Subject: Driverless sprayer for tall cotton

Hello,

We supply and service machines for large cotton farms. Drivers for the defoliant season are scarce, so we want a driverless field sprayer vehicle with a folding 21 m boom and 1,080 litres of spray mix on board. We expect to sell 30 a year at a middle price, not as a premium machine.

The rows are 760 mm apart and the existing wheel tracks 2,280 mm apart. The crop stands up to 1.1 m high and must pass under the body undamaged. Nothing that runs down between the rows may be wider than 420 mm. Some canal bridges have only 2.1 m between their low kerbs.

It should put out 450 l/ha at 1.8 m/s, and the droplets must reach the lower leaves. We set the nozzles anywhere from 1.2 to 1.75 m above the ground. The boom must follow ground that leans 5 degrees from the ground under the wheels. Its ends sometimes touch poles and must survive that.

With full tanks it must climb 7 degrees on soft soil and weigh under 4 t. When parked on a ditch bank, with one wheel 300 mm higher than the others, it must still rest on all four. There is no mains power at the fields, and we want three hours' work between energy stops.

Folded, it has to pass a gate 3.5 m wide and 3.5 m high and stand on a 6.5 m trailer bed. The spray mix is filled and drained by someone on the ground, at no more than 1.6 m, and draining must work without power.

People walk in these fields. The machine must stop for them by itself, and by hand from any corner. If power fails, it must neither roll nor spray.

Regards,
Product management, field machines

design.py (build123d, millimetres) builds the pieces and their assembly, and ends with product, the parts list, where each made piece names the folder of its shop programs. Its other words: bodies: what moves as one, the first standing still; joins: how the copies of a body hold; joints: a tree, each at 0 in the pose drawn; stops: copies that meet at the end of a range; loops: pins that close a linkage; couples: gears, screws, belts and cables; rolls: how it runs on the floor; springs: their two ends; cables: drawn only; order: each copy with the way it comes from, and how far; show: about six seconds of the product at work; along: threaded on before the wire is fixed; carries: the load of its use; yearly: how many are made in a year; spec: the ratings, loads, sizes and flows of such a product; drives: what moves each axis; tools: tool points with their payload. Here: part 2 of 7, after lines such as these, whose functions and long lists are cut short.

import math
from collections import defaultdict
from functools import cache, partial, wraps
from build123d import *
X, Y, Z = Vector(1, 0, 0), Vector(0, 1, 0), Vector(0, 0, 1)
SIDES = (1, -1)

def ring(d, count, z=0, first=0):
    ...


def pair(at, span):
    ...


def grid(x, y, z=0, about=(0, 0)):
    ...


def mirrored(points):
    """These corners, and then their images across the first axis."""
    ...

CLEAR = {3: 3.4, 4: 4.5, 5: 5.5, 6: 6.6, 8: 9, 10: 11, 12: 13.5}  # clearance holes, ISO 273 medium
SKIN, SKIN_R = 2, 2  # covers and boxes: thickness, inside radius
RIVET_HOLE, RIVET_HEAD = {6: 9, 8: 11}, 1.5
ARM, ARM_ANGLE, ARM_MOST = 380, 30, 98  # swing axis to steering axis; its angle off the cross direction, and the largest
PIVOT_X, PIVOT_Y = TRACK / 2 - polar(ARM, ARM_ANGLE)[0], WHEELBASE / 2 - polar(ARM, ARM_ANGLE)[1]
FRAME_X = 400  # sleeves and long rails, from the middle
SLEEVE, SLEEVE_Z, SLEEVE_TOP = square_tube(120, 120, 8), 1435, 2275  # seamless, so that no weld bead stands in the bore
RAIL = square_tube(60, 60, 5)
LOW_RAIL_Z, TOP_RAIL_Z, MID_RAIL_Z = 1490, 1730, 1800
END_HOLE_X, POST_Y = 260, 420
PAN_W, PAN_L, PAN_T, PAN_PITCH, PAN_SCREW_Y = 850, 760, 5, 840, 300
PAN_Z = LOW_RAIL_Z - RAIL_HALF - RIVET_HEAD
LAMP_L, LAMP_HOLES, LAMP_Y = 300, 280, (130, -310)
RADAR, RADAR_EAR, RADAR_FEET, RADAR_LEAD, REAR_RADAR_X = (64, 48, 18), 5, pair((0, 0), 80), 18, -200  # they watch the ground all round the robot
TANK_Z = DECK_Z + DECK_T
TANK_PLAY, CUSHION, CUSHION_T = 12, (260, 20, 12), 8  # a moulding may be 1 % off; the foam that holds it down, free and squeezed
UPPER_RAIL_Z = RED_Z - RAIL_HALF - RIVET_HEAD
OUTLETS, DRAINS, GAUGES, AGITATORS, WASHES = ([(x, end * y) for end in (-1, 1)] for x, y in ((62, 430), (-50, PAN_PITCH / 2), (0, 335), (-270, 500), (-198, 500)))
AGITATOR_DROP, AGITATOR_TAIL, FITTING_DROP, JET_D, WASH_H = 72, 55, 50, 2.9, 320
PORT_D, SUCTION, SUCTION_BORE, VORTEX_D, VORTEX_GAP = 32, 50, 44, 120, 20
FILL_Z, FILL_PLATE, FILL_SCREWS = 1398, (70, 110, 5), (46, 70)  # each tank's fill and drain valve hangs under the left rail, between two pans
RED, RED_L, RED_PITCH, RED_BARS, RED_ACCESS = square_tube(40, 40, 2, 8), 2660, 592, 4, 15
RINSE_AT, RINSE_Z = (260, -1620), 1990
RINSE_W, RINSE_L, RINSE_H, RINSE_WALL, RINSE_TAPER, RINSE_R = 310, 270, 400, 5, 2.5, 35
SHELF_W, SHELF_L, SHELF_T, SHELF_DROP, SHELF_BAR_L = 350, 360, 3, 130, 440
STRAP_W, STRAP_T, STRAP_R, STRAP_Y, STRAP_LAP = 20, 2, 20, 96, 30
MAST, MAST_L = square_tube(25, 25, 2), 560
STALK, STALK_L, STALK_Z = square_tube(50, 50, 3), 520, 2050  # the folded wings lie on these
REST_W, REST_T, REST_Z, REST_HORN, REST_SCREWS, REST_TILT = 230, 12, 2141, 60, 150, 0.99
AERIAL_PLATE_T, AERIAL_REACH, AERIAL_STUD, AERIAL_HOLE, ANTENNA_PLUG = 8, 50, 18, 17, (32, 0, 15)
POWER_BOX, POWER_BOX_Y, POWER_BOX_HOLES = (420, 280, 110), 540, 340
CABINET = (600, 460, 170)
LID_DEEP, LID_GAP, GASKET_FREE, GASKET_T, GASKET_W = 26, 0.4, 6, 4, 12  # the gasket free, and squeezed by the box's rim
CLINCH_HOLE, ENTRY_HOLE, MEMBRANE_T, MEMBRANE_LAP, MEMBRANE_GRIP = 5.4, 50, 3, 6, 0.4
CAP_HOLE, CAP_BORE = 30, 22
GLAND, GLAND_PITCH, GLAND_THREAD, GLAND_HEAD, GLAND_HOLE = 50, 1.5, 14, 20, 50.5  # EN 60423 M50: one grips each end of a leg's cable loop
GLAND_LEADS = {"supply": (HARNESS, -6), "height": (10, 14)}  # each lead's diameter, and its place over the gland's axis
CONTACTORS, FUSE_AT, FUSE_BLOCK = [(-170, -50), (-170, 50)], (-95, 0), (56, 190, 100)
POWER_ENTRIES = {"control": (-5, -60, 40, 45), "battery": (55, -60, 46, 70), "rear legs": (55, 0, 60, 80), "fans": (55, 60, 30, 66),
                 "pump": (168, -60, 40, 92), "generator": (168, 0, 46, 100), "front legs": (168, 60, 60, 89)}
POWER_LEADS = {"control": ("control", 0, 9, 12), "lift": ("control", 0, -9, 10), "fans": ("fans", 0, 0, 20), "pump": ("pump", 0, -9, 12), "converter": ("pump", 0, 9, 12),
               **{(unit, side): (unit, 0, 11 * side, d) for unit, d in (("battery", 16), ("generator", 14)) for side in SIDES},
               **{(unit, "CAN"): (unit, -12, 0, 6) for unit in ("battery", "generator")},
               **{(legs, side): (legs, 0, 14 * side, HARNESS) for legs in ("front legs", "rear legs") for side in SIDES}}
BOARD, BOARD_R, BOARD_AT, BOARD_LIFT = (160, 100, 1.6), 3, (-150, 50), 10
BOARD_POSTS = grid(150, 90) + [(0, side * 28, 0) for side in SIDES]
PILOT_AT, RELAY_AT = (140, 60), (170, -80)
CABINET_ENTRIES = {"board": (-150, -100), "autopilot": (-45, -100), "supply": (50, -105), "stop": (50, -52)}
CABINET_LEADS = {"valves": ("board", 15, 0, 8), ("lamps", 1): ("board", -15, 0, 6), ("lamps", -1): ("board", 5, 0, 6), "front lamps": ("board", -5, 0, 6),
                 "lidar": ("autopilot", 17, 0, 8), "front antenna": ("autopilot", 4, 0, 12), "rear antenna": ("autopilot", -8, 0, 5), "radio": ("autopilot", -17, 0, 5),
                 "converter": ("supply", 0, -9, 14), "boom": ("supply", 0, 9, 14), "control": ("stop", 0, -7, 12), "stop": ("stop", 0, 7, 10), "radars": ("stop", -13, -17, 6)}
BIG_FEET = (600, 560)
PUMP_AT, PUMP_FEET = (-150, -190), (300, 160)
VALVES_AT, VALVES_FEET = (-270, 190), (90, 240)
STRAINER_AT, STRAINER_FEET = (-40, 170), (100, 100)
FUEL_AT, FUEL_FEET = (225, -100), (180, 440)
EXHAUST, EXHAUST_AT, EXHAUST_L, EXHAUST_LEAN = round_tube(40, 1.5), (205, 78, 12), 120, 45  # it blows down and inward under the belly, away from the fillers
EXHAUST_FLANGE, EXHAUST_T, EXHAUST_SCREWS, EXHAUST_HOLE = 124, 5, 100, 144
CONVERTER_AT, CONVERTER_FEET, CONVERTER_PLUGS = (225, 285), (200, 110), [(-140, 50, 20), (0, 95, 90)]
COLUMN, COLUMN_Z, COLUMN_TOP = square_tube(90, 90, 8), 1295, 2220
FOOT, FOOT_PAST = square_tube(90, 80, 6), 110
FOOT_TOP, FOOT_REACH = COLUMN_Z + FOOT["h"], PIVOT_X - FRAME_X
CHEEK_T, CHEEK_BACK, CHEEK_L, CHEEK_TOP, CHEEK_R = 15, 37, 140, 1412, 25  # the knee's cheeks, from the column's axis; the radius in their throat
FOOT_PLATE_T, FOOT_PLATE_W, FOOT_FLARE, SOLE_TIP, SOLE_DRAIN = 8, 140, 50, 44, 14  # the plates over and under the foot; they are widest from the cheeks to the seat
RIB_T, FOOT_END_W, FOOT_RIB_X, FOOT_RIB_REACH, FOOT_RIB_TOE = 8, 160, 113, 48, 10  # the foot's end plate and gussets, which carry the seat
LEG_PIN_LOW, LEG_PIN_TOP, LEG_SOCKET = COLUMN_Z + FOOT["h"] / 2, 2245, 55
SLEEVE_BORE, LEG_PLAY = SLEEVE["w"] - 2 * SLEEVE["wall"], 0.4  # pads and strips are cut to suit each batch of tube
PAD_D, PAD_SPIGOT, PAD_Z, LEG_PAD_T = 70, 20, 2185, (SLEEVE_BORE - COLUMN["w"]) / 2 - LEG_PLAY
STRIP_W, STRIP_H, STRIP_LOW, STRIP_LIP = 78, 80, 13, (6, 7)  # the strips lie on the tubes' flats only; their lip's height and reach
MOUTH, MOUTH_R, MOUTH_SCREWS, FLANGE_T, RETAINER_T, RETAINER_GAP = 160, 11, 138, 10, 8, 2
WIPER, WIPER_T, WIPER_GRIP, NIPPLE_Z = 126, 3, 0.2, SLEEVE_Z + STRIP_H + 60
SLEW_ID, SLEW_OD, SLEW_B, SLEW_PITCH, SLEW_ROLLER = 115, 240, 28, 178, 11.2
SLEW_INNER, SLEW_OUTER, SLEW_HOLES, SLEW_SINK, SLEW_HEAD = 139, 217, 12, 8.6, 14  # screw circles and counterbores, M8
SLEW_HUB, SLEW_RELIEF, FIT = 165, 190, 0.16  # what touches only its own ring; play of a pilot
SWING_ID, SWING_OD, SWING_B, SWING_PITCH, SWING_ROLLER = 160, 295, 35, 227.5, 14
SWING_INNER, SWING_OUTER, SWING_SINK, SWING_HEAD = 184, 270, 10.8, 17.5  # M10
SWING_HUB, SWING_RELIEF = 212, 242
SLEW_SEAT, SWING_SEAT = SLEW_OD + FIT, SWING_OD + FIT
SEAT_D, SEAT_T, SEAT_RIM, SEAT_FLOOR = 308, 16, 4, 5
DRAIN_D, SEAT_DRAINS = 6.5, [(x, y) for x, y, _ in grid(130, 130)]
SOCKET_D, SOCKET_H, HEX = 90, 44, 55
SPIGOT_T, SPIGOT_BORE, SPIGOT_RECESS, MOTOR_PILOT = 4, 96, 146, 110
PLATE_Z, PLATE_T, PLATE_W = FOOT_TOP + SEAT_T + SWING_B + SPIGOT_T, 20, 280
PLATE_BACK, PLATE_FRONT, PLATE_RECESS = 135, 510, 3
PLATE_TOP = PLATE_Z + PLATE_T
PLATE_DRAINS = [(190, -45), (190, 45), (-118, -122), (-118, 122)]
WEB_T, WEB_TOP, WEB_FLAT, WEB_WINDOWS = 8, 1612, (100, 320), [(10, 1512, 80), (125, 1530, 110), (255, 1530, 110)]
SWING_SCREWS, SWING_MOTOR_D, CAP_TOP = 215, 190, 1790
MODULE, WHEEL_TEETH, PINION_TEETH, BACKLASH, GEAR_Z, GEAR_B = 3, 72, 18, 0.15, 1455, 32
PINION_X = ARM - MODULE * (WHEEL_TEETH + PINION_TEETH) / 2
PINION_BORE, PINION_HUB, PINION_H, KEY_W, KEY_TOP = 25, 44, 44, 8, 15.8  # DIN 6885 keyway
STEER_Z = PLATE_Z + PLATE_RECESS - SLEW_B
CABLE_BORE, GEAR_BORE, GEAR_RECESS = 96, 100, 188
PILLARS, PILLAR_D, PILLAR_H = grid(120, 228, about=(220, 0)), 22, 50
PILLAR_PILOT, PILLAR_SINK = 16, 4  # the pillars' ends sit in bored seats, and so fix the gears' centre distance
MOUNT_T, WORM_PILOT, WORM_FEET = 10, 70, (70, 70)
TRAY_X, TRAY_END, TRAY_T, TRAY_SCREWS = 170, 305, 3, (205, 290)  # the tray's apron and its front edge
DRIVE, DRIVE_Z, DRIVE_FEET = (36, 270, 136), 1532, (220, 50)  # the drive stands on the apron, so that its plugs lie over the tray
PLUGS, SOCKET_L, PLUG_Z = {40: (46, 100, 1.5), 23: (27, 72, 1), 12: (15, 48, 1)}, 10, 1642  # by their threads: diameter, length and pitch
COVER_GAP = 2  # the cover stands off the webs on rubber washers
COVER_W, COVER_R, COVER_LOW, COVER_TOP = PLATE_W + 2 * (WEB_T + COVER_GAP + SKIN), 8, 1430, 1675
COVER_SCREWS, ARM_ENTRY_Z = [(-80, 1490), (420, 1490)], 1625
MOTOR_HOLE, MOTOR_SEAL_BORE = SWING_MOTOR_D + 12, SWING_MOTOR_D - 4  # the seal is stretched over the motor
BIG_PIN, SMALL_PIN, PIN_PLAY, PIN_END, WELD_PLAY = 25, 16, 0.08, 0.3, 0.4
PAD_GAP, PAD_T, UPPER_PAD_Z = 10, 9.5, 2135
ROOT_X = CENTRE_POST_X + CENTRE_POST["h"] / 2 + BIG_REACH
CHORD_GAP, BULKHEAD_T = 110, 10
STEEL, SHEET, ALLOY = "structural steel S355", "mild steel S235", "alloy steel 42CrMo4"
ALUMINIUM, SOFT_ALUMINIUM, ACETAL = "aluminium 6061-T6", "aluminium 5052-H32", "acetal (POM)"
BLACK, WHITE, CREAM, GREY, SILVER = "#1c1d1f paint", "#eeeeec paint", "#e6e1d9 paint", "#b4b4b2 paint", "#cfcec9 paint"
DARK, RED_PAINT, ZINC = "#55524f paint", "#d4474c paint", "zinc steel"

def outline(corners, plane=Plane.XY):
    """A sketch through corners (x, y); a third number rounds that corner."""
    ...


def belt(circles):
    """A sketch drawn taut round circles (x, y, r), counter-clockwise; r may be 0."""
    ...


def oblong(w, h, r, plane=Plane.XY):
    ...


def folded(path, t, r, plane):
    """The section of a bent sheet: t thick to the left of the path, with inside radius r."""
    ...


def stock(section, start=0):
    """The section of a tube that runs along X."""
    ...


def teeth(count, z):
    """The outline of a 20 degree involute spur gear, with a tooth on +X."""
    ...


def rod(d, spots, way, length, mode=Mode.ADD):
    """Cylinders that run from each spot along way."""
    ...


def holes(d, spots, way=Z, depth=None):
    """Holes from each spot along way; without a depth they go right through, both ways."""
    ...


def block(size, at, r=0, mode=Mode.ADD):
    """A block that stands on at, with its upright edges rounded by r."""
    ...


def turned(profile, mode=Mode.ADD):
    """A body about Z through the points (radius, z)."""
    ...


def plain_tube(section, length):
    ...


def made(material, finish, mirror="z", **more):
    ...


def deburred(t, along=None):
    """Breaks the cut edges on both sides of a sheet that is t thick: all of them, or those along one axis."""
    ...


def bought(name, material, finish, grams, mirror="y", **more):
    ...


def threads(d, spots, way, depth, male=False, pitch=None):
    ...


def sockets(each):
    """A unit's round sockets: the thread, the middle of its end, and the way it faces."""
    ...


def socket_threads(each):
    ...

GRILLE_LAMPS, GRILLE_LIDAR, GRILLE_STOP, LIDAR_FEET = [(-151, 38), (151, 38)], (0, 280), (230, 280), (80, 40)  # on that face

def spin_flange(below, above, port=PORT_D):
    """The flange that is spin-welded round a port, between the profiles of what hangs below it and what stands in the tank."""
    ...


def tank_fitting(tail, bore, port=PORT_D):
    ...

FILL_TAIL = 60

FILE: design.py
@bought("fill and drain valve: hand ball valve DN32 with flange, 38 mm hose tail, dry-break cam coupling and dust cap", "PP", "black plastic", 650, threads=threads(6, grid(*FILL_SCREWS), Z, 12))
def make_fill_valve():
    """The mixed load is pumped in from a tender through it, and runs out by its own weight, without power."""
    with BuildPart() as valve:  # drawn shut and capped, as one solid
        block((FILL_SCREWS[0] + 18, FILL_SCREWS[1] + 18, 12), (0, 0, 0), 8)
        turned([(15, -FILL_TAIL), (19, -FILL_TAIL), (19, 6), (26, 6), (26, 22), (33, 26), (33, 74), (26, 78), (26, 92), (31, 92), (31, 135, 5), (0, 135), (0, 30), (15, 30)])
        rod(14, [(0, -30, 50)], -Y, 14)
        block((20, 10, 90), (0, -47, 38), 4)  # handle
        holes(6, grid(*FILL_SCREWS))
    return valve.part


@bought("spin-weld tank fitting for a 32 mm port, with 16 mm hose tail", "HDPE", "black plastic", 35)
def make_rinse_fitting():
    return tank_fitting(16, 12)


@bought("spin-weld jet agitator, three 2.9 mm jets, 27 l/min at 4 bar, with check valve and 25 mm hose tail", "HDPE", "black plastic", 120)
def make_agitator():
    with BuildPart() as agitator:
        spin_flange([(17, -10), (17, -AGITATOR_DROP - 16), (0, -AGITATOR_DROP - 16)], [(0, 36), (14, 36), (14, 4)])
        rod(25, [(AGITATOR_TAIL, 0, -AGITATOR_DROP)], -X, AGITATOR_TAIL)
        holes(19, [(0, 0, -AGITATOR_DROP)], X, AGITATOR_TAIL)
        holes(20, [(0, 0, 31)], -Z, AGITATOR_DROP + 42)
        for way in ring(2, 3):
            holes(JET_D, [(0, 0, 24)], Vector(way), 20)
    return agitator.part


@bought("hydrostatic level sensor 24 V, CAN, 0 to 0.6 m, flush diaphragm, in a spin-weld boss, IP67", "HDPE", "black plastic", 160)
def make_level_sensor():
    with BuildPart() as sensor:
        spin_flange([(14, -10), (14, 10 - FITTING_DROP), (7, 10 - FITTING_DROP), (7, -FITTING_DROP), (0, -FITTING_DROP)], [(0, 4)])
    return sensor.part


@made("foam", "black foam")
def make_tank_cushion():
    with BuildPart() as cushion:
        block(CUSHION, (0, 0, 0), 3)
    return cushion.part


@made(STEEL, RED_PAINT)
def make_red_rail():
    with BuildPart() as rail:
        extrude(stock(RED, -RED_L / 2), RED_L)
        holes(CLEAR[8], pair((0, 0), 2 * PIVOT_Y), -Z, RED["h"])
        holes(RED_ACCESS, pair((0, 0), 2 * PIVOT_Y), Z, RED["h"])  # the screws' heads pass, and bear on the lower wall
    return rail.part


@made(STEEL, RED_PAINT)
def make_red_bar():
    return plain_tube(RED, 2 * END_HOLE_X - RED["w"])


@made(STEEL, BLACK)
def make_shelf_bar():
    return plain_tube(RAIL, SHELF_BAR_L)


SHELF_BACK = -PIVOT_Y - SLEEVE["w"] / 2 - RAIL["w"] - RINSE_AT[1]


@made(SHEET, BLACK)
@deburred(SHELF_T)
def make_shelf():
    half, front = SHELF_W / 2, SHELF_BACK - SHELF_L
    with BuildPart() as shelf:
        extrude(folded([(half, -SHELF_DROP), (half, 0), (-half, 0), (-half, -SHELF_DROP)], SHELF_T, SHELF_T, Plane.XZ.offset(-SHELF_BACK)), SHELF_L, dir=-Y)
        extrude(outline([(front, -55), (front, -SHELF_DROP), (SHELF_BACK - 90, -SHELF_DROP)], Plane.YZ), half, both=True, mode=Mode.SUBTRACT)
        holes(RIVET_HOLE[6], [(0, end * STRAP_Y, -STRAP_LAP) for end in SIDES], X)
        holes(68, [(0, 0)])  # it locates the flange of the tank's outlet
    return shelf.part


STRAP_TOP, STRAP_X = RINSE_H + CUSHION_T, SHELF_W / 2 + RIVET_HEAD
STRAP_LEG = STRAP_TOP + STRAP_LAP + 12


@made("stainless steel 304", "stainless steel")
def make_strap():
    half = STRAP_X + STRAP_T
    with BuildPart() as strap:
        path = [(half, STRAP_TOP - STRAP_LEG), (half, STRAP_TOP + STRAP_T), (-half, STRAP_TOP + STRAP_T), (-half, STRAP_TOP - STRAP_LEG)]
        extrude(folded(path, STRAP_T, STRAP_R, Plane.XZ), STRAP_W / 2, both=True)
        holes(CLEAR[6], [(0, 0, -STRAP_LAP)], X)
    return strap.part


STALK_X = FRAME_X + SLEEVE["w"] / 2


@made(STEEL, GREY)
def make_stalk():
    with BuildPart() as stalk:
        extrude(stock(STALK), STALK_L)
        holes(RIVET_HOLE[8], pair((ROOT_X - STALK_X, 0), REST_SCREWS), Z, STALK["h"])
    return stalk.part


@made(ACETAL, "white plastic")
def make_wing_rest():
    """A folded wing's lower chords lie on its shoulders, and its horns between them hold the wing in; as (x, z - STALK_Z)."""
    low, seat, inside = -STALK["h"] / 2, REST_Z - STALK_Z, CHORD_GAP / 2 - 2
    side = [(REST_SCREWS / 2 + 20, low, 8), (REST_W / 2, seat, 5), (inside, seat, 2), (inside, seat + REST_HORN / 2), (30, seat + REST_HORN, 3), (22, seat + REST_HORN, 3), (22, 30, 12)]
    with BuildPart() as rest:
        extrude(outline(side + [(-x, *more) for x, *more in side[::-1]]), REST_T / 2, both=True)
        holes(CLEAR[8], pair((0, 0), REST_SCREWS))
    return rest.part


@made(STEEL, GREY)
def make_mast():
    return plain_tube(MAST, MAST_L)


@made(SHEET, GREY)
def make_aerial_plate():
    with BuildPart() as plate:
        extrude(belt([(0, 0, 26), (-AERIAL_REACH - 10, 12, 6), (-AERIAL_REACH - 10, -12, 6)]), AERIAL_PLATE_T / 2, both=True)
        holes(AERIAL_HOLE, [(0, 0)])
    return plate.part


# ---------------------------------------------------------------- Power box and control cabinet

def box_shell(size):
    """The floor on z = 0 and the two short walls."""
    w, h, deep = size
    extrude(folded([(-w / 2, deep), (-w / 2, 0), (w / 2, 0), (w / 2, deep)], SKIN, SKIN_R, Plane.XZ), h / 2, both=True)


def box_wall(size):
    """A long wall, TIG welded tight into the shell."""
    half = size[0] / 2 - SKIN
    with BuildPart() as wall:
        extrude(outline([(-half, SKIN, SKIN_R), (half, SKIN, SKIN_R), (half, size[2]), (-half, size[2])]), SKIN / 2, both=True)
    return wall.part


def membrane(entries, leads, hole=ENTRY_HOLE):
    """It is bonded over the entries, and grips each lead in a hole of its own."""
    us, vs, *_ = zip(*entries.values())
    edge = hole / 2 + MEMBRANE_LAP
    with BuildPart() as sheet:
        block((max(us) - min(us) + 2 * edge, max(vs) - min(vs) + 2 * edge, MEMBRANE_T), ((max(us) + min(us)) / 2, (max(vs) + min(vs)) / 2, 0), 20)
        for entry, u, v, d in leads.values():
            holes(d - MEMBRANE_GRIP, [Vector(entries[entry][:2]) + (u, v)])
    return sheet.part


def lid_holes(size):
    """Where the lid's screws pass the two short walls, from the box's floor."""
    return [(0, side * size[1] / 3, size[2] - 11) for side in SIDES]


def box_lid(size):
    """Its corners are open, so that the two walls with the screws spring over the box."""
    x, y = size[0] / 2 + SKIN, size[1] / 2 + SKIN + LID_GAP
    with BuildPart() as lid:
        for plane, across, along in ((Plane.XZ, x, y), (Plane.YZ, y, x)):
            extrude(folded([(-across, LID_DEEP), (-across, 0), (across, 0), (across, LID_DEEP)], SKIN, SKIN_R, plane), along - SKIN - SKIN_R, both=True)
        holes(CLEAR[4], [(0, y, size[2] + GASKET_T + SKIN - z) for _, y, z in lid_holes(size)], X)
    return lid.part


def box_gasket(size):
    with BuildPart() as gasket:
        extrude(oblong(size[0] - 1, size[1] - 1, 3), GASKET_FREE)
        extrude(oblong(size[0] - 2 * GASKET_W, size[1] - 2 * GASKET_W, 3), GASKET_FREE, mode=Mode.SUBTRACT)
    return gasket.part


CONTACTOR_HOLES, CONTACTOR_STUD, FUSE_FEET, PILOT_FEET, RELAY_FEET = 68, 14, (36, 160), (170, 100), (80, 50)
POWER_SCREWS = [(x, y + side * CONTACTOR_HOLES / 2, 0) for x, y in CONTACTORS for side in SIDES] + grid(*FUSE_FEET, about=FUSE_AT)
POWER_FEET, CABINET_FEET = grid(POWER_BOX_HOLES, TOP_RAIL_Z - LOW_RAIL_Z), grid(2 * END_HOLE_X, UPPER_RAIL_Z - MID_RAIL_Z)
board_posts = lambda z: [(BOARD_AT[0] + x, BOARD_AT[1] + y, z) for x, y, _ in BOARD_POSTS]


@made(SOFT_ALUMINIUM, GREY)
@deburred(SKIN)
def make_power_box():
    with BuildPart() as box:
        box_shell(POWER_BOX)
        holes(CLEAR[6], POWER_FEET)
        holes(CLEAR[5], POWER_SCREWS)
        for u, v, d, _ in POWER_ENTRIES.values():
            holes(d, [(u, v)])
        holes(CLINCH_HOLE, lid_holes(POWER_BOX), X)
    return box.part


@made(SOFT_ALUMINIUM, GREY)
@deburred(SKIN)
def make_power_wall():
    return box_wall(POWER_BOX)


@made("rubber NBR", "black rubber")
def make_power_membrane():
    return membrane(POWER_ENTRIES, POWER_LEADS, POWER_ENTRIES["front legs"][2])


@made(SOFT_ALUMINIUM, GREY)
@deburred(SKIN)
def make_power_lid():
    return box_lid(POWER_BOX)


@made("foam", "black foam")
def make_power_gasket():
    return box_gasket(POWER_BOX)


@made(SOFT_ALUMINIUM, WHITE)
@deburred(SKIN)
def make_cabinet():
    with BuildPart() as box:
        box_shell(CABINET)
        holes(CLEAR[6], CABINET_FEET)
        holes(CLEAR[5], grid(*PILOT_FEET, about=PILOT_AT) + grid(*RELAY_FEET, about=RELAY_AT))
        holes(CLEAR[3], board_posts(0))
        holes(ENTRY_HOLE, CABINET_ENTRIES.values())
        holes(CLINCH_HOLE, lid_holes(CABINET), X)
    return box.part


@made(SOFT_ALUMINIUM, WHITE)
@deburred(SKIN)
def make_cabinet_wall():
    return box_wall(CABINET)


@made("rubber NBR", "black rubber")
def make_cabinet_membrane():
    return membrane(CABINET_ENTRIES, CABINET_LEADS)


@made(SOFT_ALUMINIUM, WHITE)
@deburred(SKIN)
def make_cabinet_lid():
    return box_lid(CABINET)


@made("foam", "black foam")
def make_cabinet_gasket():
    return box_gasket(CABINET)


@made("FR4", "green")
def make_spray_board():
    with BuildPart() as board:
        extrude(oblong(*BOARD[:2], BOARD_R), BOARD[2])
        holes(3.2, BOARD_POSTS)
    return board.part


# ---------------------------------------------------------------- Bought units on the chassis

def feet_threads(d, feet, depth):
    return threads(d, grid(*feet), Z, depth)


FUEL_IN, FUEL_OUT = (-165, 305, 60), (-80, -270, 25)
EXHAUST_TAPS = [Vector(EXHAUST_AT) + Y * side * EXHAUST_SCREWS / 2 for side in SIDES]


@bought("petrol generator set 20 kW, 96 V dc, flat twin on rubber mounts, water-cooled, with radiator, lagged silencer, spark arrester, fuel pump, starter-generator and fused CAN controller", "aluminium", DARK, 115000,
        threads=feet_threads(8, BIG_FEET, 20) + threads(8, EXHAUST_TAPS, Z, 14))
def make_generator():
    with BuildPart() as unit:
        for side in SIDES:
            block((50, 620, 30), (side * BIG_FEET[0] / 2, 0, 0))  # skids
            block((BIG_FEET[0], 50, 25), (0, side * 170, 5))
        block((240, 400, 200), (0, -20, 30), 30)  # crankcase
        rod(120, [(-300, -40, 135)], X, 600)  # cylinders
        rod(160, [(side * x - 3, -40, 135) for side in SIDES for x in range(150, 280, 24)], X, 6)
        rod(230, [(0, 180, 150)], Y, 170)  # alternator
        block((560, 60, 230), (0, -330, 30), 8)  # radiator
        rod(200, [(0, -300, 145)], Y, 80)
        block((560, 70, 25), (0, -320, 5))
        rod(100, [(EXHAUST_AT[0], 50, 74)], Y, 210)  # silencer
        block((60, EXHAUST_FLANGE, 30), EXHAUST_AT, 12)
        holes(EXHAUST["d"] - 2 * EXHAUST["wall"], [EXHAUST_AT], Z, 20)
        holes(8, EXHAUST_TAPS, Z, 14)
        block((130, 180, 160), (-210, 200, 30), 8)  # controller and connections
        rod(8, [FUEL_IN], -Y, 20)
        holes(8, grid(*BIG_FEET), Z, 20)
    return unit.part


@bought("battery pack LiFePO4 96 V 105 Ah (10 kWh), IP67, with lockable two-pole main switch, CAN BMS protection, 400 A fuse, thermistors and insulation monitor", "aluminium", BLACK, 105000,
        threads=feet_threads(8, BIG_FEET, 20))
def make_battery():
    with BuildPart() as unit:
        block((680, 660, 185), (0, 0, 0), 25)
        block((700, 680, 10), (0, 0, 160), 30)  # lid flange
        block((110, 50, 50), (-230, -353, 65), 4)  # connector
        rod(64, [(340, -200, 110)], X, 8)  # the main switch is worked from the left side, between the rails
        block((20, 56, 16), (356, -200, 102), 4)
        holes(8, grid(*BIG_FEET), Z, 20)
    return unit.part


PUMP_IN, PUMP_OUT = (STRAINER_AT[0] - PUMP_AT[0], 130, 110), (VALVES_AT[0] - PUMP_AT[0], 130, 110)


@bought("diaphragm pump 210 l/min at 5 bar, with 3 kW 96 V motor, CAN drive, relief valve and hose tails on union nuts", "aluminium", BLACK, 39000, threads=feet_threads(8, PUMP_FEET, 16))
def make_pump():
    """At 5 bar the nozzles take 142 l/min and the agitators 60; its speed sets the dose."""
    with BuildPart() as unit:
        block((340, 200, 22), (0, 0, 0), 10)
        rod(170, [(-195, -20, 105)], X, 200)  # motor
        block((150, 130, 150), (90, -20, 22), 20)  # crankcase
        rod(130, [(90, -130, 110)], Y, 215)  # heads
        rod(130, [(90, -20, 160)], Z, 70)
        rod(56, [(-145, 75, 110)], X, 320)  # manifold
        rod(SUCTION, [PUMP_IN], -Y, 45)
        rod(25, [PUMP_OUT], -Y, 45)
        holes(8, grid(*PUMP_FEET), Z, 16)
    return unit.part


VALVE_OUTLETS, VALVE_INLET = [(x, 160, 215) for x in range(-60, 61, 30)], (0, -165, 110)
VALVE_TEE = Vector(0, -118, TANK_Z - AGITATOR_DROP - PAN_Z)
VALVE_BYPASS = [VALVE_TEE + Y * end * AGITATOR_TAIL for end in (-1, 1)]
VALVE_WASH = [port + X * (WASHES[0][0] - AGITATORS[0][0]) for port in VALVE_BYPASS]


@bought("spray valve block 24 V: fine filter, flowmeter, pressure sensor, five spring-closed solenoid section valves, "
        "a spring-closed CAN valve for each agitator and one for the tank wash, and CAN sockets", "PP", "black plastic", 7700, threads=feet_threads(8, VALVES_FEET, 16))
def make_valve_block():
    """An agitator is open only while its own tank is drawn from; both are shut to rinse, and to spray a tank empty."""
    with BuildPart() as unit:
        block((120, 280, 22), (0, 0, 0), 10)
        block((60, 250, 70), (0, 0, 22), 8)
        rod(62, [(0, -140, 110)], Y, 280)  # manifold and flowmeter
        rod(25, [VALVE_INLET], Y, 30)
        for y in range(-80, 57, 34):
            block((70, 30, 70), (0, y, 125), 8)  # solenoids
        block((150, 26, 120), (0, 128, 110), 6)
        rod(19, VALVE_OUTLETS, -Y, 25)
        rod(32, [VALVE_TEE + Z * 15], -Z, VALVE_TEE.Z - 110)
        rod(25, VALVE_BYPASS[:1], Y, 2 * AGITATOR_TAIL)
        rod(19, VALVE_WASH[:1], Y, 2 * AGITATOR_TAIL)
        block((112, 44, 56), VALVE_TEE + (36, 0, -38), 8)  # agitator and wash valves
        holes(8, grid(*VALVES_FEET), Z, 16)
    return unit.part


STRAINER_OUT, STRAINER_RINSE, STRAINER_PLUG = (0, -110, PUMP_IN[2]), (-35, -100, 160), (-105, 0, 150)
SELECTOR = Vector(OUTLETS[0][0] - STRAINER_AT[0], -35, 60)
STRAINER_INLETS = [SELECTOR + Y * end * 85 for end in (-1, 1)]


@bought("suction strainer 50 mm, 50 mesh, with bottom cap, hose tails on union nuts, and a spring-closed 24 V solenoid valve and a check valve in each of its three inlets", "PP", "black plastic", 3400,
        threads=feet_threads(8, STRAINER_FEET, 16))
def make_strainer():
    """The pump draws from whichever tank has liquid in its sump, and neither tank can run into the other."""
    with BuildPart() as unit:
        turned([(0, -PAN_T), (42, -PAN_T), (42, 0), (82, 0), (82, 20), (58, 24), (58, 140), (68, 140), (68, 170), (19, 185), (0, 185)])
        block((70, 60, 130), SELECTOR + (-8, 0, -30), 12)
        block((60, 50, 50), SELECTOR + (-55, 10, 40))
        for tail, way in ((STRAINER_OUT, Y), *zip(STRAINER_INLETS, (Y, -Y))):
            rod(SUCTION, [tail], way, 70)
            rod(SUCTION + 16, [Vector(tail) + way * 36], way, 15)  # union nut
        rod(16, [STRAINER_RINSE], Y, 95)
        rod(44, [STRAINER_PLUG], X, 60)  # solenoid
        holes(8, grid(*STRAINER_FEET), Z, 16)
    return unit.part


@bought("petrol tank 25 l with dry-break filler, roll-over vent into a carbon canister, gauge and fuel tap", "aluminium", BLACK, 4500, threads=feet_threads(8, FUEL_FEET, 16))
def make_fuel_tank():
    with BuildPart() as unit:
        block((240, 500, 225), (0, 0, 0), 25)
        fillet(unit.edges().group_by(Axis.Z)[-1], 18)
        rod(50, [(120, 0, 150)], X, 20)  # it is filled from the side, between the rails
        rod(16, [(70, 0, 225)], Z, 14)
        rod(8, [FUEL_OUT], Y, 20)
        holes(8, grid(*FUEL_FEET), Z, 16)
    return unit.part


@bought("dc converter 96 V to 24 V, 2 kW, with isolated 3 kW battery charger and capped charge inlet, IP67", "aluminium", "aluminium", 6500, threads=feet_threads(8, CONVERTER_FEET, 16))
def make_converter():
    with BuildPart() as unit:
        block((240, 150, 125), (0, 0, 0), 8)
        rod(50, [(120, 0, 95)], X, 20)  # charge inlet
        with Locations((0, 0, 137)), GridLocations(20, 0, 11, 1):
            Box(4, 150, 24)
        for plug, way in zip(CONVERTER_PLUGS, (X, -Y)):
            rod(20, [plug], way, 20)
        holes(8, grid(*CONVERTER_FEET), Z, 16)
    return unit.part


@bought("dc contactor 500 A, 24 V coil with suppressor", "PA6", "black plastic", 430, threads=threads(5, pair((0, 0), CONTACTOR_HOLES), Z, 10))
def make_contactor():
    with BuildPart() as unit:
        block((82, 24, 10), (0, 0, 0), 10)
        rod(56, [(0, 0, 0)], Z, 58)
        rod(8, [(side * CONTACTOR_STUD, 0, 58) for side in SIDES], Z, 18)
        holes(5, pair((0, 0), CONTACTOR_HOLES))
    return unit.part


@bought("fused terminal block 125 V dc: 400 A main fuse, nine branch fuses, precharge, minus bar and bonding bar", "PA6", "grey plastic", 1300, threads=feet_threads(5, FUSE_FEET, 12))
def make_fuse_block():
    with BuildPart() as unit:
        block(FUSE_BLOCK, (0, 0, 0), 3)
        with Locations((0, 0, FUSE_BLOCK[2])), GridLocations(0, 18, 1, 10):
            Box(36, 12, 8)  # fuse carriers
        holes(5, grid(*FUSE_FEET), Z, 12)
    return unit.part


PILOT_SOCKETS, PILOT_SUPPLY = [(-114, y, 25) for y in range(-48, 49, 24)], (114, 0, 25)


@bought("autopilot computer 24 V 30 W with RTK receiver, IMU, radio, Ethernet and two CAN ports", "aluminium", "black anodised aluminium", 1700, threads=feet_threads(5, PILOT_FEET, 12))
def make_autopilot():
    with BuildPart() as unit:
        block((200, 130, 45), (0, 0, 0), 6)
        with Locations((0, 0, 51)), GridLocations(16, 0, 12, 1):
            Box(3, 130, 12)
        rod(14, PILOT_SOCKETS, X, 14)
        rod(14, [PILOT_SUPPLY], -X, 14)
        holes(5, grid(*PILOT_FEET), Z, 12)
    return unit.part


@bought("two-channel safety relay 24 V with radio stop receiver, reset, fused terminals and 80 A output", "PA6", "yellow plastic", 350, threads=feet_threads(5, RELAY_FEET, 12))
def make_safety_relay():
    with BuildPart() as unit:
        block((100, 84, 60), (0, 0, 0), 3)
        block((100, 36, 20), (0, 0, 60), 3)
        holes(5, grid(*RELAY_FEET), Z, 12)
    return unit.part


@bought("emergency stop button 22 mm, 40 mm head, twist release, 2 NC", "PA6", "red plastic", 56, threads=threads(22, [(0, 0, 0)], -Z, 13, True, 1.5))
def make_stop_button():
    with BuildPart() as button:
        turned([(0, -47), (9.5, -47), (9.5, -13), (11, -13), (11, 0), (14.75, 0), (14.75, 11), (9, 11), (9, 20), (20, 20), (20, 39, 9), (0, 39)])
    return button.part


@bought("fixing ring M22 x 1.5 for a push button", "PA6", "grey plastic", 4, threads=threads(22, [(0, 0, 0)], Z, 6, pitch=1.5))
def make_button_ring():
    with BuildPart() as nut:
        rod(29, [(0, 0, 0)], Z, 6)
        holes(22, [(0, 0)])
        holes(3, ring(29, 12))
    return nut.part


@bought("solid-state safety lidar 24 V 10 W with camera, two safe outputs (PL d), gigabit Ethernet, IP67", "aluminium", "black anodised aluminium", 700, threads=feet_threads(5, LIDAR_FEET, 12))
def make_lidar():
    with BuildPart() as unit:
        block((110, 62, 55), (0, 0, 0), 8)
        block((84, 40, 3), (0, 0, 52), 6, Mode.SUBTRACT)  # window
        rod(16, [(0, 0, 0)], -Z, 16)
        holes(5, grid(*LIDAR_FEET), Z, 12)
    return unit.part


RADAR_UNIT = "safety radar sensor 24 V 3 W, 77 GHz, field 150 x 80 degrees to 12 m, two safe outputs (PL d) and CAN, IP69K"


def radar():
    with BuildPart() as unit:
        block((RADAR[0] + 34, 22, RADAR_EAR), (0, 0, 0), 8)
        block(RADAR, (0, 0, 0), 6)
        fillet(unit.edges().group_by(Axis.Z)[-1], 3)
        holes(CLEAR[6], RADAR_FEET)
    return unit.part


@bought(f"{RADAR_UNIT}, white, lead at the back", "PA6", "white plastic", 90)
def make_corner_radar():
    return radar()


@bought(f"{RADAR_UNIT}, black, lead at the side", "PA6", "black plastic", 90)
def make_side_radar():
    return radar()


@bought("panel sounder 24 V, 100 dB, with flashing LED, for a 22 mm hole, IP66", "PC", "black plastic", 45, threads=threads(22, [(0, 0, 0)], -Z, 13, True, 1.5))
def make_sounder():
    with BuildPart() as sounder:
        turned([(0, -36), (9.5, -36), (9.5, -13), (11, -13), (11, 0), (22, 0), (22, 26, 12), (0, 26)])
    return sounder.part


@bought("LED work lamp bar 24 V 18 W, IP67", "PC", "white plastic", 380)
def make_lamp():
    with BuildPart() as lamp:
        block((LAMP_L, 40, 6), (0, 0, 0), 6)
        block((LAMP_HOLES - 20, 40, 24), (0, 0, 0), 6)
        holes(CLEAR[6], pair((0, 0), LAMP_HOLES))
    return lamp.part

@bought("GNSS antenna, multi-band, with M16 stud", "ASA", "white plastic", 420, threads=threads(16, [(0, 0, 0)], -Z, AERIAL_STUD, True))
def make_satellite_antenna():
    with BuildPart() as antenna:
        turned([(0, -AERIAL_STUD), (8, -AERIAL_STUD), (8, 0), (18, 0), (18, 30), (70, 42), (70, 56, 8), (30, 78, 30), (0, 80)])
        rod(14, [ANTENNA_PLUG], -X, 20)
    return antenna.part


@bought("radio whip aerial 900 MHz with M16 stud", "PC", "white plastic", 190, threads=threads(16, [(0, 0, 0)], -Z, AERIAL_STUD, True))
def make_radio_aerial():
    with BuildPart() as aerial:
        turned([(0, -AERIAL_STUD), (8, -AERIAL_STUD), (8, 0), (16, 0), (16, 50), (10, 60), (8, 390, 5), (0, 390)])
    return aerial.part


def grommet(r, bore, t):
    with BuildPart() as rubber:  # the membrane that each cable is pushed through is left out
        turned([(bore, -2.5), (r + 1.5, -2.5), (r + 1.5, 0), (r, 0), (r, t), (r + 3, t), (r + 3, t + 2.5), (bore, t + 2.5)])
    return rubber.part


@bought("split cable gland M50 x 1.5 with strain relief to EN 62444, insert for one 25 and one 10 mm cable, UV-stable, IP66", "PA6", "black plastic", 60,
        threads=threads(GLAND, [(0, 0, 0)], -Z, GLAND_THREAD, True, GLAND_PITCH))
def make_cable_gland():
    with BuildPart() as body:  # its halves close round cables that already have their plugs, and are drawn as one
        with BuildSketch():
            RegularPolygon(30, 6, major_radius=False, rotation=30)
        extrude(amount=GLAND_HEAD)
        rod(GLAND, [(0, 0, 0)], -Z, GLAND_THREAD)
        chamfer(body.edges().sort_by(Axis.Z)[0], 1)
        for d, over in GLAND_LEADS.values():
            holes(d, [(over, 0)])
    return body.part


@bought("lock nut M50 x 1.5 for a cable gland", "PA6", "black plastic", 12, threads=threads(GLAND, [(0, 0, 0)], Z, 8, pitch=GLAND_PITCH))
def make_gland_nut():
    return hexagon_nut(GLAND, 60, 8)


@bought("rubber grommet 30 x 22 for 3 mm sheet", "rubber EPDM", "black rubber", 5)
def make_small_grommet():
    return grommet(CAP_HOLE / 2, CAP_BORE / 2, SHELF_T)


@bought("rubber edge seal for 2 mm sheet, joined to a ring 202 x 186", "rubber EPDM", "black rubber", 45)
def make_motor_seal():
    return grommet(MOTOR_HOLE / 2, MOTOR_SEAL_BORE / 2, SKIN)


@bought("self-adhesive rubber washer 7 x 24 x 2", "rubber EPDM", "black rubber", 1)
def make_rubber_washer():
    with BuildPart() as washer:
        rod(24, [(0, 0, 0)], Z, COVER_GAP)
        holes(7, [(0, 0)])
    return washer.part


@bought("cone-head nipple for a grease gun, straight, M6", "zinc steel", ZINC, 3, threads=threads(6, [(0, 0, 0)], -Z, 5.5, True))
def make_grease_nipple():
    with BuildPart() as nipple:
        turned([*shank(6, 5.5), (2.4, 3), (2.4, 6.5), (3.25, 7.5), (3.25, 8.5), (2, 10.5), (0, 10.5)])
        with BuildSketch():
            RegularPolygon(3.5, 6, major_radius=False)
        extrude(amount=3)
    return nipple.part


def rivet_nut(d, head, length, thread, neck):
    r, end = (RIVET_HOLE[d] - 0.1) / 2, RIVET_HEAD - length
    with BuildPart() as nut:  # before it is set, and without its knurl
        turned([(d / 2, end), (r - 0.4, end), (r, end + 0.4), (r, 0), (head / 2, 0), (head / 2, RIVET_HEAD), (neck / 2, RIVET_HEAD), (neck / 2, end + thread), (d / 2, end + thread)])
    return nut.part


@bought("blind rivet nut M6, flat head, sheet 3-5.5, steel", "zinc steel", ZINC, 4.7, threads=threads(6, [(0, 0, -10)], -Z, 6.5))
def make_small_rivet_nut():
    return rivet_nut(6, 13, 18, 6.5, 7.2)


@bought("blind rivet nut M6, flat head, sheet 0.5-3, steel", "zinc steel", ZINC, 4.2, threads=threads(6, [(0, 0, -8)], -Z, 6.5))
def make_short_rivet_nut():
    return rivet_nut(6, 13, 16, 6.5, 7.2)


@bought("blind rivet nut M8, flat head, sheet 3-5.5, steel", "zinc steel", ZINC, 8, threads=threads(8, [(0, 0, -11)], -Z, 8))
def make_big_rivet_nut():
    return rivet_nut(8, 16, 20.5, 8, 9)


@bought("closed-end self-clinching nut M4, for a 5.4 hole", "stainless steel", "stainless steel", 1.8, threads=threads(4, [(0, 0, -0.9)], Z, 8.5))
def make_clinch_nut():
    with BuildPart() as nut:
        turned([(2, -0.9), (CLINCH_HOLE / 2, -0.9), (CLINCH_HOLE / 2, 0), (4, 0), (4, 3), (2.6, 3), (2.6, 10.3), (0, 10.3), (0, 8.6), (2, 8.6)])
    return nut.part


@bought("hexagon standoff M3 x 10, brass", "brass", "brass", 1.6, threads=threads(3, [(0, 0, 0)], Z, BOARD_LIFT))
def make_standoff():
    with BuildPart() as standoff:
        with BuildSketch():
            RegularPolygon(2.75, 6, major_radius=False)
            Circle(1.5, mode=Mode.SUBTRACT)
        extrude(amount=BOARD_LIFT)
    return standoff.part


# ---------------------------------------------------------------- Leg: column, foot and swing seat

@made(STEEL, BLACK)
def make_column():
    with BuildPart() as column:
        extrude(stock(COLUMN), COLUMN_TOP - COLUMN_Z)
        holes(BIG_PIN, [(LEG_PIN_LOW - COLUMN_Z, 0, 0)])
        for way in (Y, Z):
            holes(PAD_SPIGOT, [(PAD_Z - COLUMN_Z, 0, 0)], way)
    return column.part


@made(STEEL, BLACK)
def make_foot():
    return plain_tube(FOOT, FOOT_REACH - COLUMN["w"] / 2 + FOOT_PAST)


@made(STEEL, BLACK)
def make_foot_cheek():
    """It goes round the knee's corner and is welded to sole and strap, so that the flanges' forces pass into the column's side walls.

    The knee's welds see 140 MPa at rest, and 240 with the wheel's peak pull or 3 kN from the side.
    """
    low, high, top, face = COLUMN_Z - LEG_PIN_LOW, FOOT_TOP + FOOT_PLATE_T - LEG_PIN_LOW, CHEEK_TOP - LEG_PIN_LOW, COLUMN["w"] / 2
    with BuildPart() as cheek:
        extrude(outline([(-CHEEK_BACK, low), (CHEEK_L, low), (CHEEK_L, high), (face, high, CHEEK_R), (face, top), (-CHEEK_BACK, top, 10)]), CHEEK_T / 2, both=True)
        holes(BIG_PIN, [(0, 0)])
    return cheek.part


@made(STEEL, BLACK)
@deburred(FOOT_PLATE_T)
def make_foot_sole():
    """It shuts the column's end as a diaphragm, and doubles the foot's lower flange all the way to the end plate.

    Its fillets run lengthwise without a stop; from the column to the end plate no weld crosses the foot's underside.
    """
    back, half, wide = COLUMN["w"] / 2 + 5, COLUMN["w"] / 2 + CHEEK_T / 2, FOOT_PLATE_W / 2
    side = [(-back, -half, 10), (CHEEK_L - FOOT_FLARE, -wide, 200), (FOOT_REACH - SEAT_D / 2, -wide, 200), (FOOT_REACH + FOOT_PAST, -SOLE_TIP / 2)]
    with BuildPart() as sole:
        extrude(outline(mirrored(side)), FOOT_PLATE_T / 2, both=True)
        holes(SOLE_DRAIN, [(0, 0)])
    return sole.part


@made(STEEL, BLACK)
def make_foot_strap():
    """It doubles the foot's upper flange from the column to the seat, which carries it on; its shoulders continue the cheeks.

    At the shoulders and the seat it is bevelled by hand and welded right through, and the toes are ground; it is drawn as welded
    """
    half, wide = FOOT["w"] / 2, FOOT_PLATE_W / 2
    side = [(half, -half), (CHEEK_L, -half), (CHEEK_L, -half - CHEEK_T), (CHEEK_L + FOOT_FLARE, -wide, 200), (FOOT_REACH, -wide)]
    with BuildPart() as strap:
        extrude(outline(mirrored(side)), FOOT_PLATE_T / 2, both=True)
        holes(SEAT_D, [(FOOT_REACH, 0)])
    return strap.part


@made(STEEL, BLACK)
def make_foot_end():
    """It shuts the foot and is welded under the seat, so that the wheel's twist cannot lozenge the tube."""
    half, high = FOOT["w"] / 2 + 5, FOOT["h"] + 5
    with BuildPart() as plate:
        extrude(outline([(-half, -high, 10), (half, -high, 10), (FOOT_END_W / 2, 0), (-FOOT_END_W / 2, 0)]), RIB_T / 2, both=True)
    return plate.part


@made(STEEL, BLACK)
def make_foot_gusset():
    """It stands on the sole against the foot's side wall, under the seat's inboard side."""
    low = -FOOT["h"]
    with BuildPart() as gusset:
        extrude(outline([(0, 0), (0, low), (FOOT_RIB_TOE, low), (FOOT_RIB_REACH, -FOOT_RIB_TOE), (FOOT_RIB_REACH, 0)]), RIB_T / 2, both=True)
    return gusset.part


@made(STEEL, BLACK, "y")
def make_swing_seat():
    with BuildPart() as seat:
        rod(SEAT_D, [(0, 0, 0)], Z, SEAT_T + SEAT_RIM)
        holes(SWING_SEAT, [(0, 0, SEAT_T)], Z, SEAT_RIM)
        holes(SWING_RELIEF, [(0, 0, SEAT_FLOOR)], Z, SEAT_T)
        holes(SOCKET_D, [(0, 0)])
        holes(10, ring(SWING_OUTER, SLEW_HOLES, first=15))
        holes(DRAIN_D, SEAT_DRAINS)
    return seat.part


SOCKET_PROFILE = [(HEX / 2, 0), (SOCKET_D / 2 - 1.1, 0), (SOCKET_D / 2 - 0.1, 1), (SOCKET_D / 2 - 0.1, SOCKET_H - 1), (SOCKET_D / 2 - 1.1, SOCKET_H), (HEX / 2, SOCKET_H)]


@made(STEEL, BLACK, "y")
def make_swing_socket():
    with BuildPart() as socket:
        turned([(0, 0), *SOCKET_PROFILE[1:-1], (0, SOCKET_H)])
        with BuildSketch():
            RegularPolygon(HEX / 2, 6, major_radius=False)
        extrude(amount=SOCKET_H, mode=Mode.SUBTRACT)
    return socket.part


def pad_profile(t):
    spigot = PAD_SPIGOT / 2 - 0.1
    return [(0, -6), (spigot - 0.5, -6), (spigot, -5.5), (spigot, 0), (PAD_D / 2, 0), (PAD_D / 2, t - 1.5), (PAD_D / 2 - 1.5, t), (0, t)]


def wear_pad(t):
    with BuildPart() as pad:
        turned(pad_profile(t))
    return pad.part


@made(ACETAL, "white plastic", "y")
def make_leg_pad():
    return wear_pad(LEG_PAD_T)


@made(ACETAL, "white plastic", "y")
def make_boom_pad():
    return wear_pad(PAD_T)


@made(ACETAL, "black plastic", "y")
def make_guide_strip():
    """Its back lies on z = 0 and the sleeve's end on x = 0. The lip takes its drag; with the retainer let down it draws out, and the leg stays in."""
    lip, reach = STRIP_LIP
    with BuildPart() as strip:
        extrude(outline([(-STRIP_LOW, -LEG_PAD_T), (STRIP_H, -LEG_PAD_T), (STRIP_H, 0), (0, 0), (0, reach), (-lip, reach), (-lip, 0), (-STRIP_LOW, 0)], Plane.XZ), STRIP_W / 2, both=True)
    return strip.part


@made(STEEL, BLACK)
def make_sleeve_flange():
    """Its window is cut to suit each batch of tube."""
    with BuildPart() as flange:
        extrude(oblong(MOUTH, MOUTH, MOUTH_R), FLANGE_T / 2, both=True)
        extrude(oblong(SLEEVE["w"], SLEEVE["h"], SLEEVE["r"]), FLANGE_T / 2, both=True, mode=Mode.SUBTRACT)
        holes(8, grid(MOUTH_SCREWS, MOUTH_SCREWS))
    return flange.part


@made(STEEL, ZINC)
def make_strip_retainer():
    with BuildPart() as retainer:
        with BuildSketch():
            RectangleRounded(MOUTH, MOUTH, MOUTH_R)
            RectangleRounded(*[COLUMN["w"] + 2 * RETAINER_GAP] * 2, 2 * RETAINER_GAP, mode=Mode.SUBTRACT)
            for turn in (0, 90):  # the strips' lower ends stand in these notches
                Rectangle(SLEEVE_BORE + LEG_PLAY, STRIP_W + LEG_PLAY, turn, mode=Mode.SUBTRACT)
        extrude(amount=RETAINER_T / 2, both=True)
        holes(CLEAR[8], grid(MOUTH_SCREWS, MOUTH_SCREWS))
    return retainer.part


@made("rubber NBR", "black rubber")
def make_wiper():
    """It keeps soil and spray out of the slide, and its grease in."""
    with BuildPart() as wiper:
        extrude(oblong(WIPER, WIPER, 25), WIPER_T / 2, both=True)
        extrude(oblong(*[COLUMN["w"] - 2 * WIPER_GRIP] * 2, COLUMN["r"] - WIPER_GRIP), WIPER_T / 2, both=True, mode=Mode.SUBTRACT)
    return wiper.part


SLEW = "bolted crossed roller bearing 115 x 240 x 28, static 135 kN, with NBR lip seals on both sides, grease nipple and zinc-nickel coat"
# It bears 19.7 kN m. A rear wheel gives it 3.3 at rest, and the static safety is 2.5 with the wheel's peak pull.
SWING_BEARING = "bolted crossed roller bearing 160 x 295 x 35, static 173 kN, with NBR lip seals on both sides, grease nipple and zinc-nickel coat"


def outer_ring(d, width, pitch, roller, circle, screw, head, sink):
    r, middle, v, edge = pitch / 2 + 0.25, width / 2, 0.707 * roller, width / 20
    with BuildPart() as race:
        turned([(r, 0), (d / 2 - edge, 0), (d / 2, edge), (d / 2, width - edge), (d / 2 - edge, width), (r, width), (r, middle + v), (r + v, middle), (r, middle - v)])
        with Locations((0, 0, width)), PolarLocations(circle / 2, SLEW_HOLES, 15):
            CounterBoreHole(CLEAR[screw] / 2, head / 2, sink)
        rod(6.5, [(d / 2 - 1, 0, middle)], X, 11.5)  # grease nipple
    return race.part


def inner_ring(bore, width, pitch, roller, circle, screw):
    r, middle, v, edge = pitch / 2, width / 2, 0.707 * roller, width / 20
    with BuildPart() as race:  # the row of rollers is drawn as one ridge
        turned([(bore / 2 + edge, 0), (r - 0.25, 0), (r - 0.25, middle - v), (r, middle - v), (r + v, middle), (r, middle + v),
                (r - 0.25, middle + v), (r - 0.25, width), (bore / 2 + edge, width), (bore / 2, width - edge), (bore / 2, edge)])
        holes(screw, ring(circle, SLEW_HOLES, first=15))
    return race.part


@bought(SLEW, "bearing steel", "ground steel", 3971)
def make_slewing_outer_ring():
    return outer_ring(SLEW_OD, SLEW_B, SLEW_PITCH, SLEW_ROLLER, SLEW_OUTER, 8, SLEW_HEAD, SLEW_SINK)


@bought(SLEW, "bearing steel", "ground steel", 2829, threads=threads(8, ring(SLEW_INNER, SLEW_HOLES, first=15), Z, SLEW_B))
def make_slewing_inner_ring():
    return inner_ring(SLEW_ID, SLEW_B, SLEW_PITCH, SLEW_ROLLER, SLEW_INNER, 8)


@bought(SWING_BEARING, "bearing steel", "ground steel", 6200)
def make_swing_outer_ring():
    return outer_ring(SWING_OD, SWING_B, SWING_PITCH, SWING_ROLLER, SWING_OUTER, 10, SWING_HEAD, SWING_SINK)


@bought(SWING_BEARING, "bearing steel", "ground steel", 5200, threads=threads(10, ring(SWING_INNER, SLEW_HOLES, first=15), Z, SWING_B))
def make_swing_inner_ring():
    return inner_ring(SWING_ID, SWING_B, SWING_PITCH, SWING_ROLLER, SWING_INNER, 10)


# ---------------------------------------------------------------- Leg: arm

def pilot(d, z, length):
    """The points of a pilot for a bore d, from its shoulder at z to its chamfered end."""
    r, lead = (d - FIT) / 2, math.copysign(0.8, length)
    return [(r, z), (r, z + length - lead), (r - 0.8, z + length)]


SPIGOT_PROFILE = [(SPIGOT_RECESS / 2, -8), *pilot(SWING_ID, 0, -8)[::-1], (SWING_HUB / 2, 0), (SWING_HUB / 2, SPIGOT_T), *pilot(MOTOR_PILOT, SPIGOT_T, 8),
                  (SPIGOT_BORE / 2, SPIGOT_T + 8), (SPIGOT_BORE / 2, -2), (SPIGOT_RECESS / 2, -2)]


@made("steel C45", ZINC, "y")
def make_swing_spigot():
    with BuildPart() as spigot:
        turned(SPIGOT_PROFILE)
        holes(CLEAR[10], ring(SWING_INNER, SLEW_HOLES, first=15))
    return spigot.part


PLATE_SINK = 10.5


@made(STEEL, BLACK, "y")
def make_arm_plate():
    half = PLATE_W / 2
    with BuildPart() as plate:
        extrude(outline([(-PLATE_BACK, -half, 15), (PLATE_FRONT, -half, 60), (PLATE_FRONT, half, 60), (-PLATE_BACK, half, 15)]), PLATE_T)
        holes(MOTOR_PILOT, [(0, 0)])
        with Locations((0, 0, PLATE_T)), PolarLocations(SWING_INNER / 2, SLEW_HOLES, 15):
            CounterBoreHole(CLEAR[10] / 2, SWING_HEAD / 2, PLATE_SINK)
        holes(10, ring(SWING_SCREWS, 6) + PILLARS)
        holes(PILLAR_PILOT, [(x, y, PLATE_T) for x, y, _ in PILLARS], -Z, PILLAR_SINK)
        holes(SLEW_RELIEF, [(ARM, 0)])
        holes(SLEW_SEAT, [(ARM, 0)], Z, PLATE_RECESS)
        holes(8, [(ARM + x, y) for x, y, _ in ring(SLEW_OUTER, SLEW_HOLES, first=15)])
        holes(DRAIN_D, PLATE_DRAINS)
    return plate.part


@made(STEEL, BLACK)
def make_arm_web():
    low, end = COVER_LOW, 1520
    with BuildPart() as web:
        extrude(outline([(-115, low, 5), (450, low, 5), (450, end, 10), (WEB_FLAT[1], WEB_TOP), (WEB_FLAT[0], WEB_TOP), (-115, end, 10)]).moved(Pos(0, -PLATE_Z)),
                WEB_T / 2, both=True)
        holes(6, [(x, z - PLATE_Z) for x, z in COVER_SCREWS])
        for x, z, d in WEB_WINDOWS:
            holes(d, [(x, z - PLATE_Z)])
        holes(4, [(x, WEB_TOP - PLATE_Z) for x in TRAY_SCREWS], -Y, 14)
    return web.part


SWING_UNIT = "cycloidal gear motor 96 V 750 W, 3000:1, 2000 N m, with spring brake and absolute encoder, hexagon shaft 55, IP67"
SWING_FLANGE, SWING_SOCKET = 15, (23, (-27, -112, 70), -X)  # its socket points along the web, with room for the plug


@bought(SWING_UNIT, "cast iron", BLACK, 33000, threads=socket_threads([SWING_SOCKET]))
def make_swing_motor():
    r, top = SWING_MOTOR_D / 2, CAP_TOP - PLATE_TOP
    with BuildPart() as motor:
        turned([(32.1, -6), *pilot(MOTOR_PILOT, 0, -6)[::-1], (120, 0), (120, SWING_FLANGE), (r, SWING_FLANGE), (r, 140), (r - 12, 150), (r - 12, 208), (r, 213),
                (r, top - 12), (r - 12, top), (0, top), (0, 40), (32.1, 40)])
        block((30, 40, 30), Vector(SWING_SOCKET[1]) + (27, 4, -15), 4)
        sockets([SWING_SOCKET])
        holes(CLEAR[10], ring(SWING_SCREWS, 6), Z, SWING_FLANGE)
    return motor.part


@bought(SWING_UNIT, "steel", "ground steel", 2500)
def make_swing_motor_shaft():
    shoulder = FOOT_TOP + SOCKET_H - PLATE_TOP
    with BuildPart() as shaft:
        rod(64, [(0, 0, shoulder)], Z, 39.9 - shoulder)
        with BuildSketch(Plane.XY.offset(shoulder)):
            RegularPolygon(HEX / 2 - 0.1, 6, major_radius=False)
        extrude(amount=4 - SOCKET_H)
    return shaft.part


GEAR_FOOT = STEER_Z + SLEW_B
GEAR_LOW, GEAR_TOP, GEAR_SINK = GEAR_Z - GEAR_FOOT, GEAR_Z + GEAR_B - GEAR_FOOT, 20
GEAR_TIP, PINION_TIP = MODULE * (WHEEL_TEETH + 2) / 2, MODULE * (PINION_TEETH + 2) / 2
GEAR_PROFILE = [(GEAR_BORE / 2 + 1, -5), *pilot(SLEW_ID, 0, -5)[::-1], (SLEW_HUB / 2, 0), (SLEW_HUB / 2, GEAR_LOW), (GEAR_TIP, GEAR_LOW), (GEAR_TIP, GEAR_TOP),
                (GEAR_RECESS / 2, GEAR_TOP), (GEAR_RECESS / 2, GEAR_TOP - GEAR_SINK), (GEAR_BORE / 2 + 3, GEAR_TOP - GEAR_SINK), (GEAR_BORE / 2, GEAR_TOP - GEAR_SINK - 3), (GEAR_BORE / 2, -4)]


@made(ALLOY, "blackened steel", "y")
def make_steering_wheel():
    with BuildPart() as gear:
        extrude(teeth(WHEEL_TEETH, GEAR_LOW), GEAR_B)
        holes(GEAR_RECESS + 2, [(0, 0)])
        turned([(min(r, GEAR_RECESS / 2 + 4), z) for r, z in GEAR_PROFILE])
        holes(CLEAR[8], ring(SLEW_INNER, SLEW_HOLES, first=15))
    return gear.part


PINION_PROFILE = [(PINION_BORE / 2 + 0.5, 0), (PINION_TIP, 0), (PINION_TIP, GEAR_B), (PINION_HUB / 2, GEAR_B), (PINION_HUB / 2, PINION_H - 0.5), (PINION_HUB / 2 - 0.5, PINION_H),
                  (PINION_BORE / 2 + 0.5, PINION_H), (PINION_BORE / 2, PINION_H - 0.5), (PINION_BORE / 2, 0.5)]
PINION_SCREW_Z = (GEAR_B + PINION_H) / 2


@made(ALLOY, "blackened steel", "y")
def make_steering_pinion():
    with BuildPart() as pinion:
        turned(PINION_PROFILE)
        with BuildPart(mode=Mode.INTERSECT):
            extrude(teeth(PINION_TEETH, 0), PINION_H)
        block((KEY_TOP, KEY_W, PINION_H), (KEY_TOP / 2, 0, 0), mode=Mode.SUBTRACT)
        holes(5, [(0, 0, PINION_SCREW_Z)], -X, PINION_HUB)
    return pinion.part


WORM_UNIT = "worm gear servo motor 96 V 1 kW, 80:1, 160 N m, with spring brake and absolute encoder, keyed shaft 25, IP65"
WORM_Z, WORM_Y = PLATE_TOP + PILLAR_H + MOUNT_T, 58
WORM_SOCKET = (23, (175, 6, 60), -Y)  # on the servo's side, beyond the wheel's cable


@bought(WORM_UNIT, "aluminium", GREY, 11500, threads=feet_threads(8, WORM_FEET, 16) + socket_threads([WORM_SOCKET]))
def make_steering_motor():
    with BuildPart() as motor:
        block((130, 160, 98), (0, 20, 0), 20)  # worm gear
        block((130, 80, 80), (130, WORM_Y, 8), 2)  # servo
        rod(72, [(195, WORM_Y, 44)], X, 40)  # brake and encoder
        sockets([WORM_SOCKET])
        rod(WORM_PILOT - 0.05, [(0, 0, 0)], -Z, 5)
        holes(PINION_BORE + 0.1, [(0, 0, -5)], Z, 45)
        holes(8, grid(*WORM_FEET), Z, 16)
    return motor.part


@bought(WORM_UNIT, "steel", "ground steel", 450)
def make_steering_motor_shaft():
    with BuildPart() as shaft:
        rod(PINION_BORE - 0.02, [(0, 0, GEAR_Z - WORM_Z)], Z, WORM_Z - GEAR_Z + 39.9)
        block((7, KEY_W - 0.02, 36), (KEY_TOP - 3.8, 0, GEAR_Z - WORM_Z + 3))  # key
    return shaft.part


PILLAR_R, PILLAR_END = (PILLAR_PILOT - 0.04) / 2, PILLAR_SINK - 0.5
PILLAR_FOOT = [(CLEAR[10] / 2, -PILLAR_END), (PILLAR_R - 0.5, -PILLAR_END), (PILLAR_R, 0.5 - PILLAR_END), (PILLAR_R, 0), (PILLAR_D / 2, 0)]
PILLAR_HEAD = [(r, PILLAR_H - z) for r, z in PILLAR_FOOT]


@made("free-cutting steel 11SMnPb30", ZINC, "y")
def make_pillar():
    with BuildPart() as pillar:
        turned(PILLAR_FOOT + PILLAR_HEAD[::-1])
    return pillar.part


@made(STEEL, ZINC, "y")
def make_motor_mount():
    with BuildPart() as mount:
        extrude(oblong(160, 264, 18, Plane(((PILLARS[0][0] + PILLARS[2][0]) / 2 - PINION_X, 0, 0))), MOUNT_T / 2, both=True)
        extrude(oblong(116, 116, 14), MOUNT_T / 2, both=True)
        holes(WORM_PILOT, [(0, 0)])
        holes(CLEAR[8], grid(*WORM_FEET))
        holes(CLEAR[10], [(x - PINION_X, y) for x, y, _ in PILLARS])
        holes(PILLAR_PILOT, [(x - PINION_X, y, -MOUNT_T / 2) for x, y, _ in PILLARS], Z, PILLAR_SINK)
    return mount.part


# The drive and its tray are drawn from the foot of the apron.
DRIVE_AT, DRIVE_TAPS = Vector(TRAY_X, 0, DRIVE_Z), [(0, y, z) for y, z, _ in grid(*DRIVE_FEET, about=(0, 37))]
DRIVE_FRONT, DRIVE_BACK, DRIVE_ROW = SOCKET_L + 2, -DRIVE[0] - SOCKET_L - 2, PLUG_Z - DRIVE_Z
DRIVE_SOCKETS = {"wheel": (40, (DRIVE_FRONT, 0, DRIVE_ROW), X), "steering": (23, (DRIVE_FRONT, -105, DRIVE_ROW), X),
                 "stop": (12, (DRIVE_FRONT, -WORM_Y, DRIVE_ROW), X), "radar": (12, (DRIVE_FRONT, 118, DRIVE_ROW), X),
                 "supply": (40, (DRIVE_BACK, 112, DRIVE_ROW), -X), "height": (23, (DRIVE_BACK, -112, DRIVE_ROW), -X), "swing": (23, (DRIVE_BACK, -112, DRIVE_ROW - 44), -X)}


@made(SOFT_ALUMINIUM, "aluminium")
def make_drive_tray():
    top, end = WEB_TOP + TRAY_T - DRIVE_Z, TRAY_END - TRAY_X
    with BuildPart() as shelf:
        extrude(folded([(end, top), (0, top), (0, 0)], TRAY_T, TRAY_T, Plane.XZ), DRIVE[1] / 2, both=True)
        block((end - 20, PLATE_W + 2 * WEB_T - 0.4, TRAY_T), (end / 2 + 10, 0, top - TRAY_T), 5)  # it lies on the webs
        holes(CLEAR[4], [(x - TRAY_X, side * (PLATE_W + WEB_T) / 2) for x in TRAY_SCREWS for side in SIDES])
        holes(CLEAR[5], DRIVE_TAPS, X)
    return shelf.part
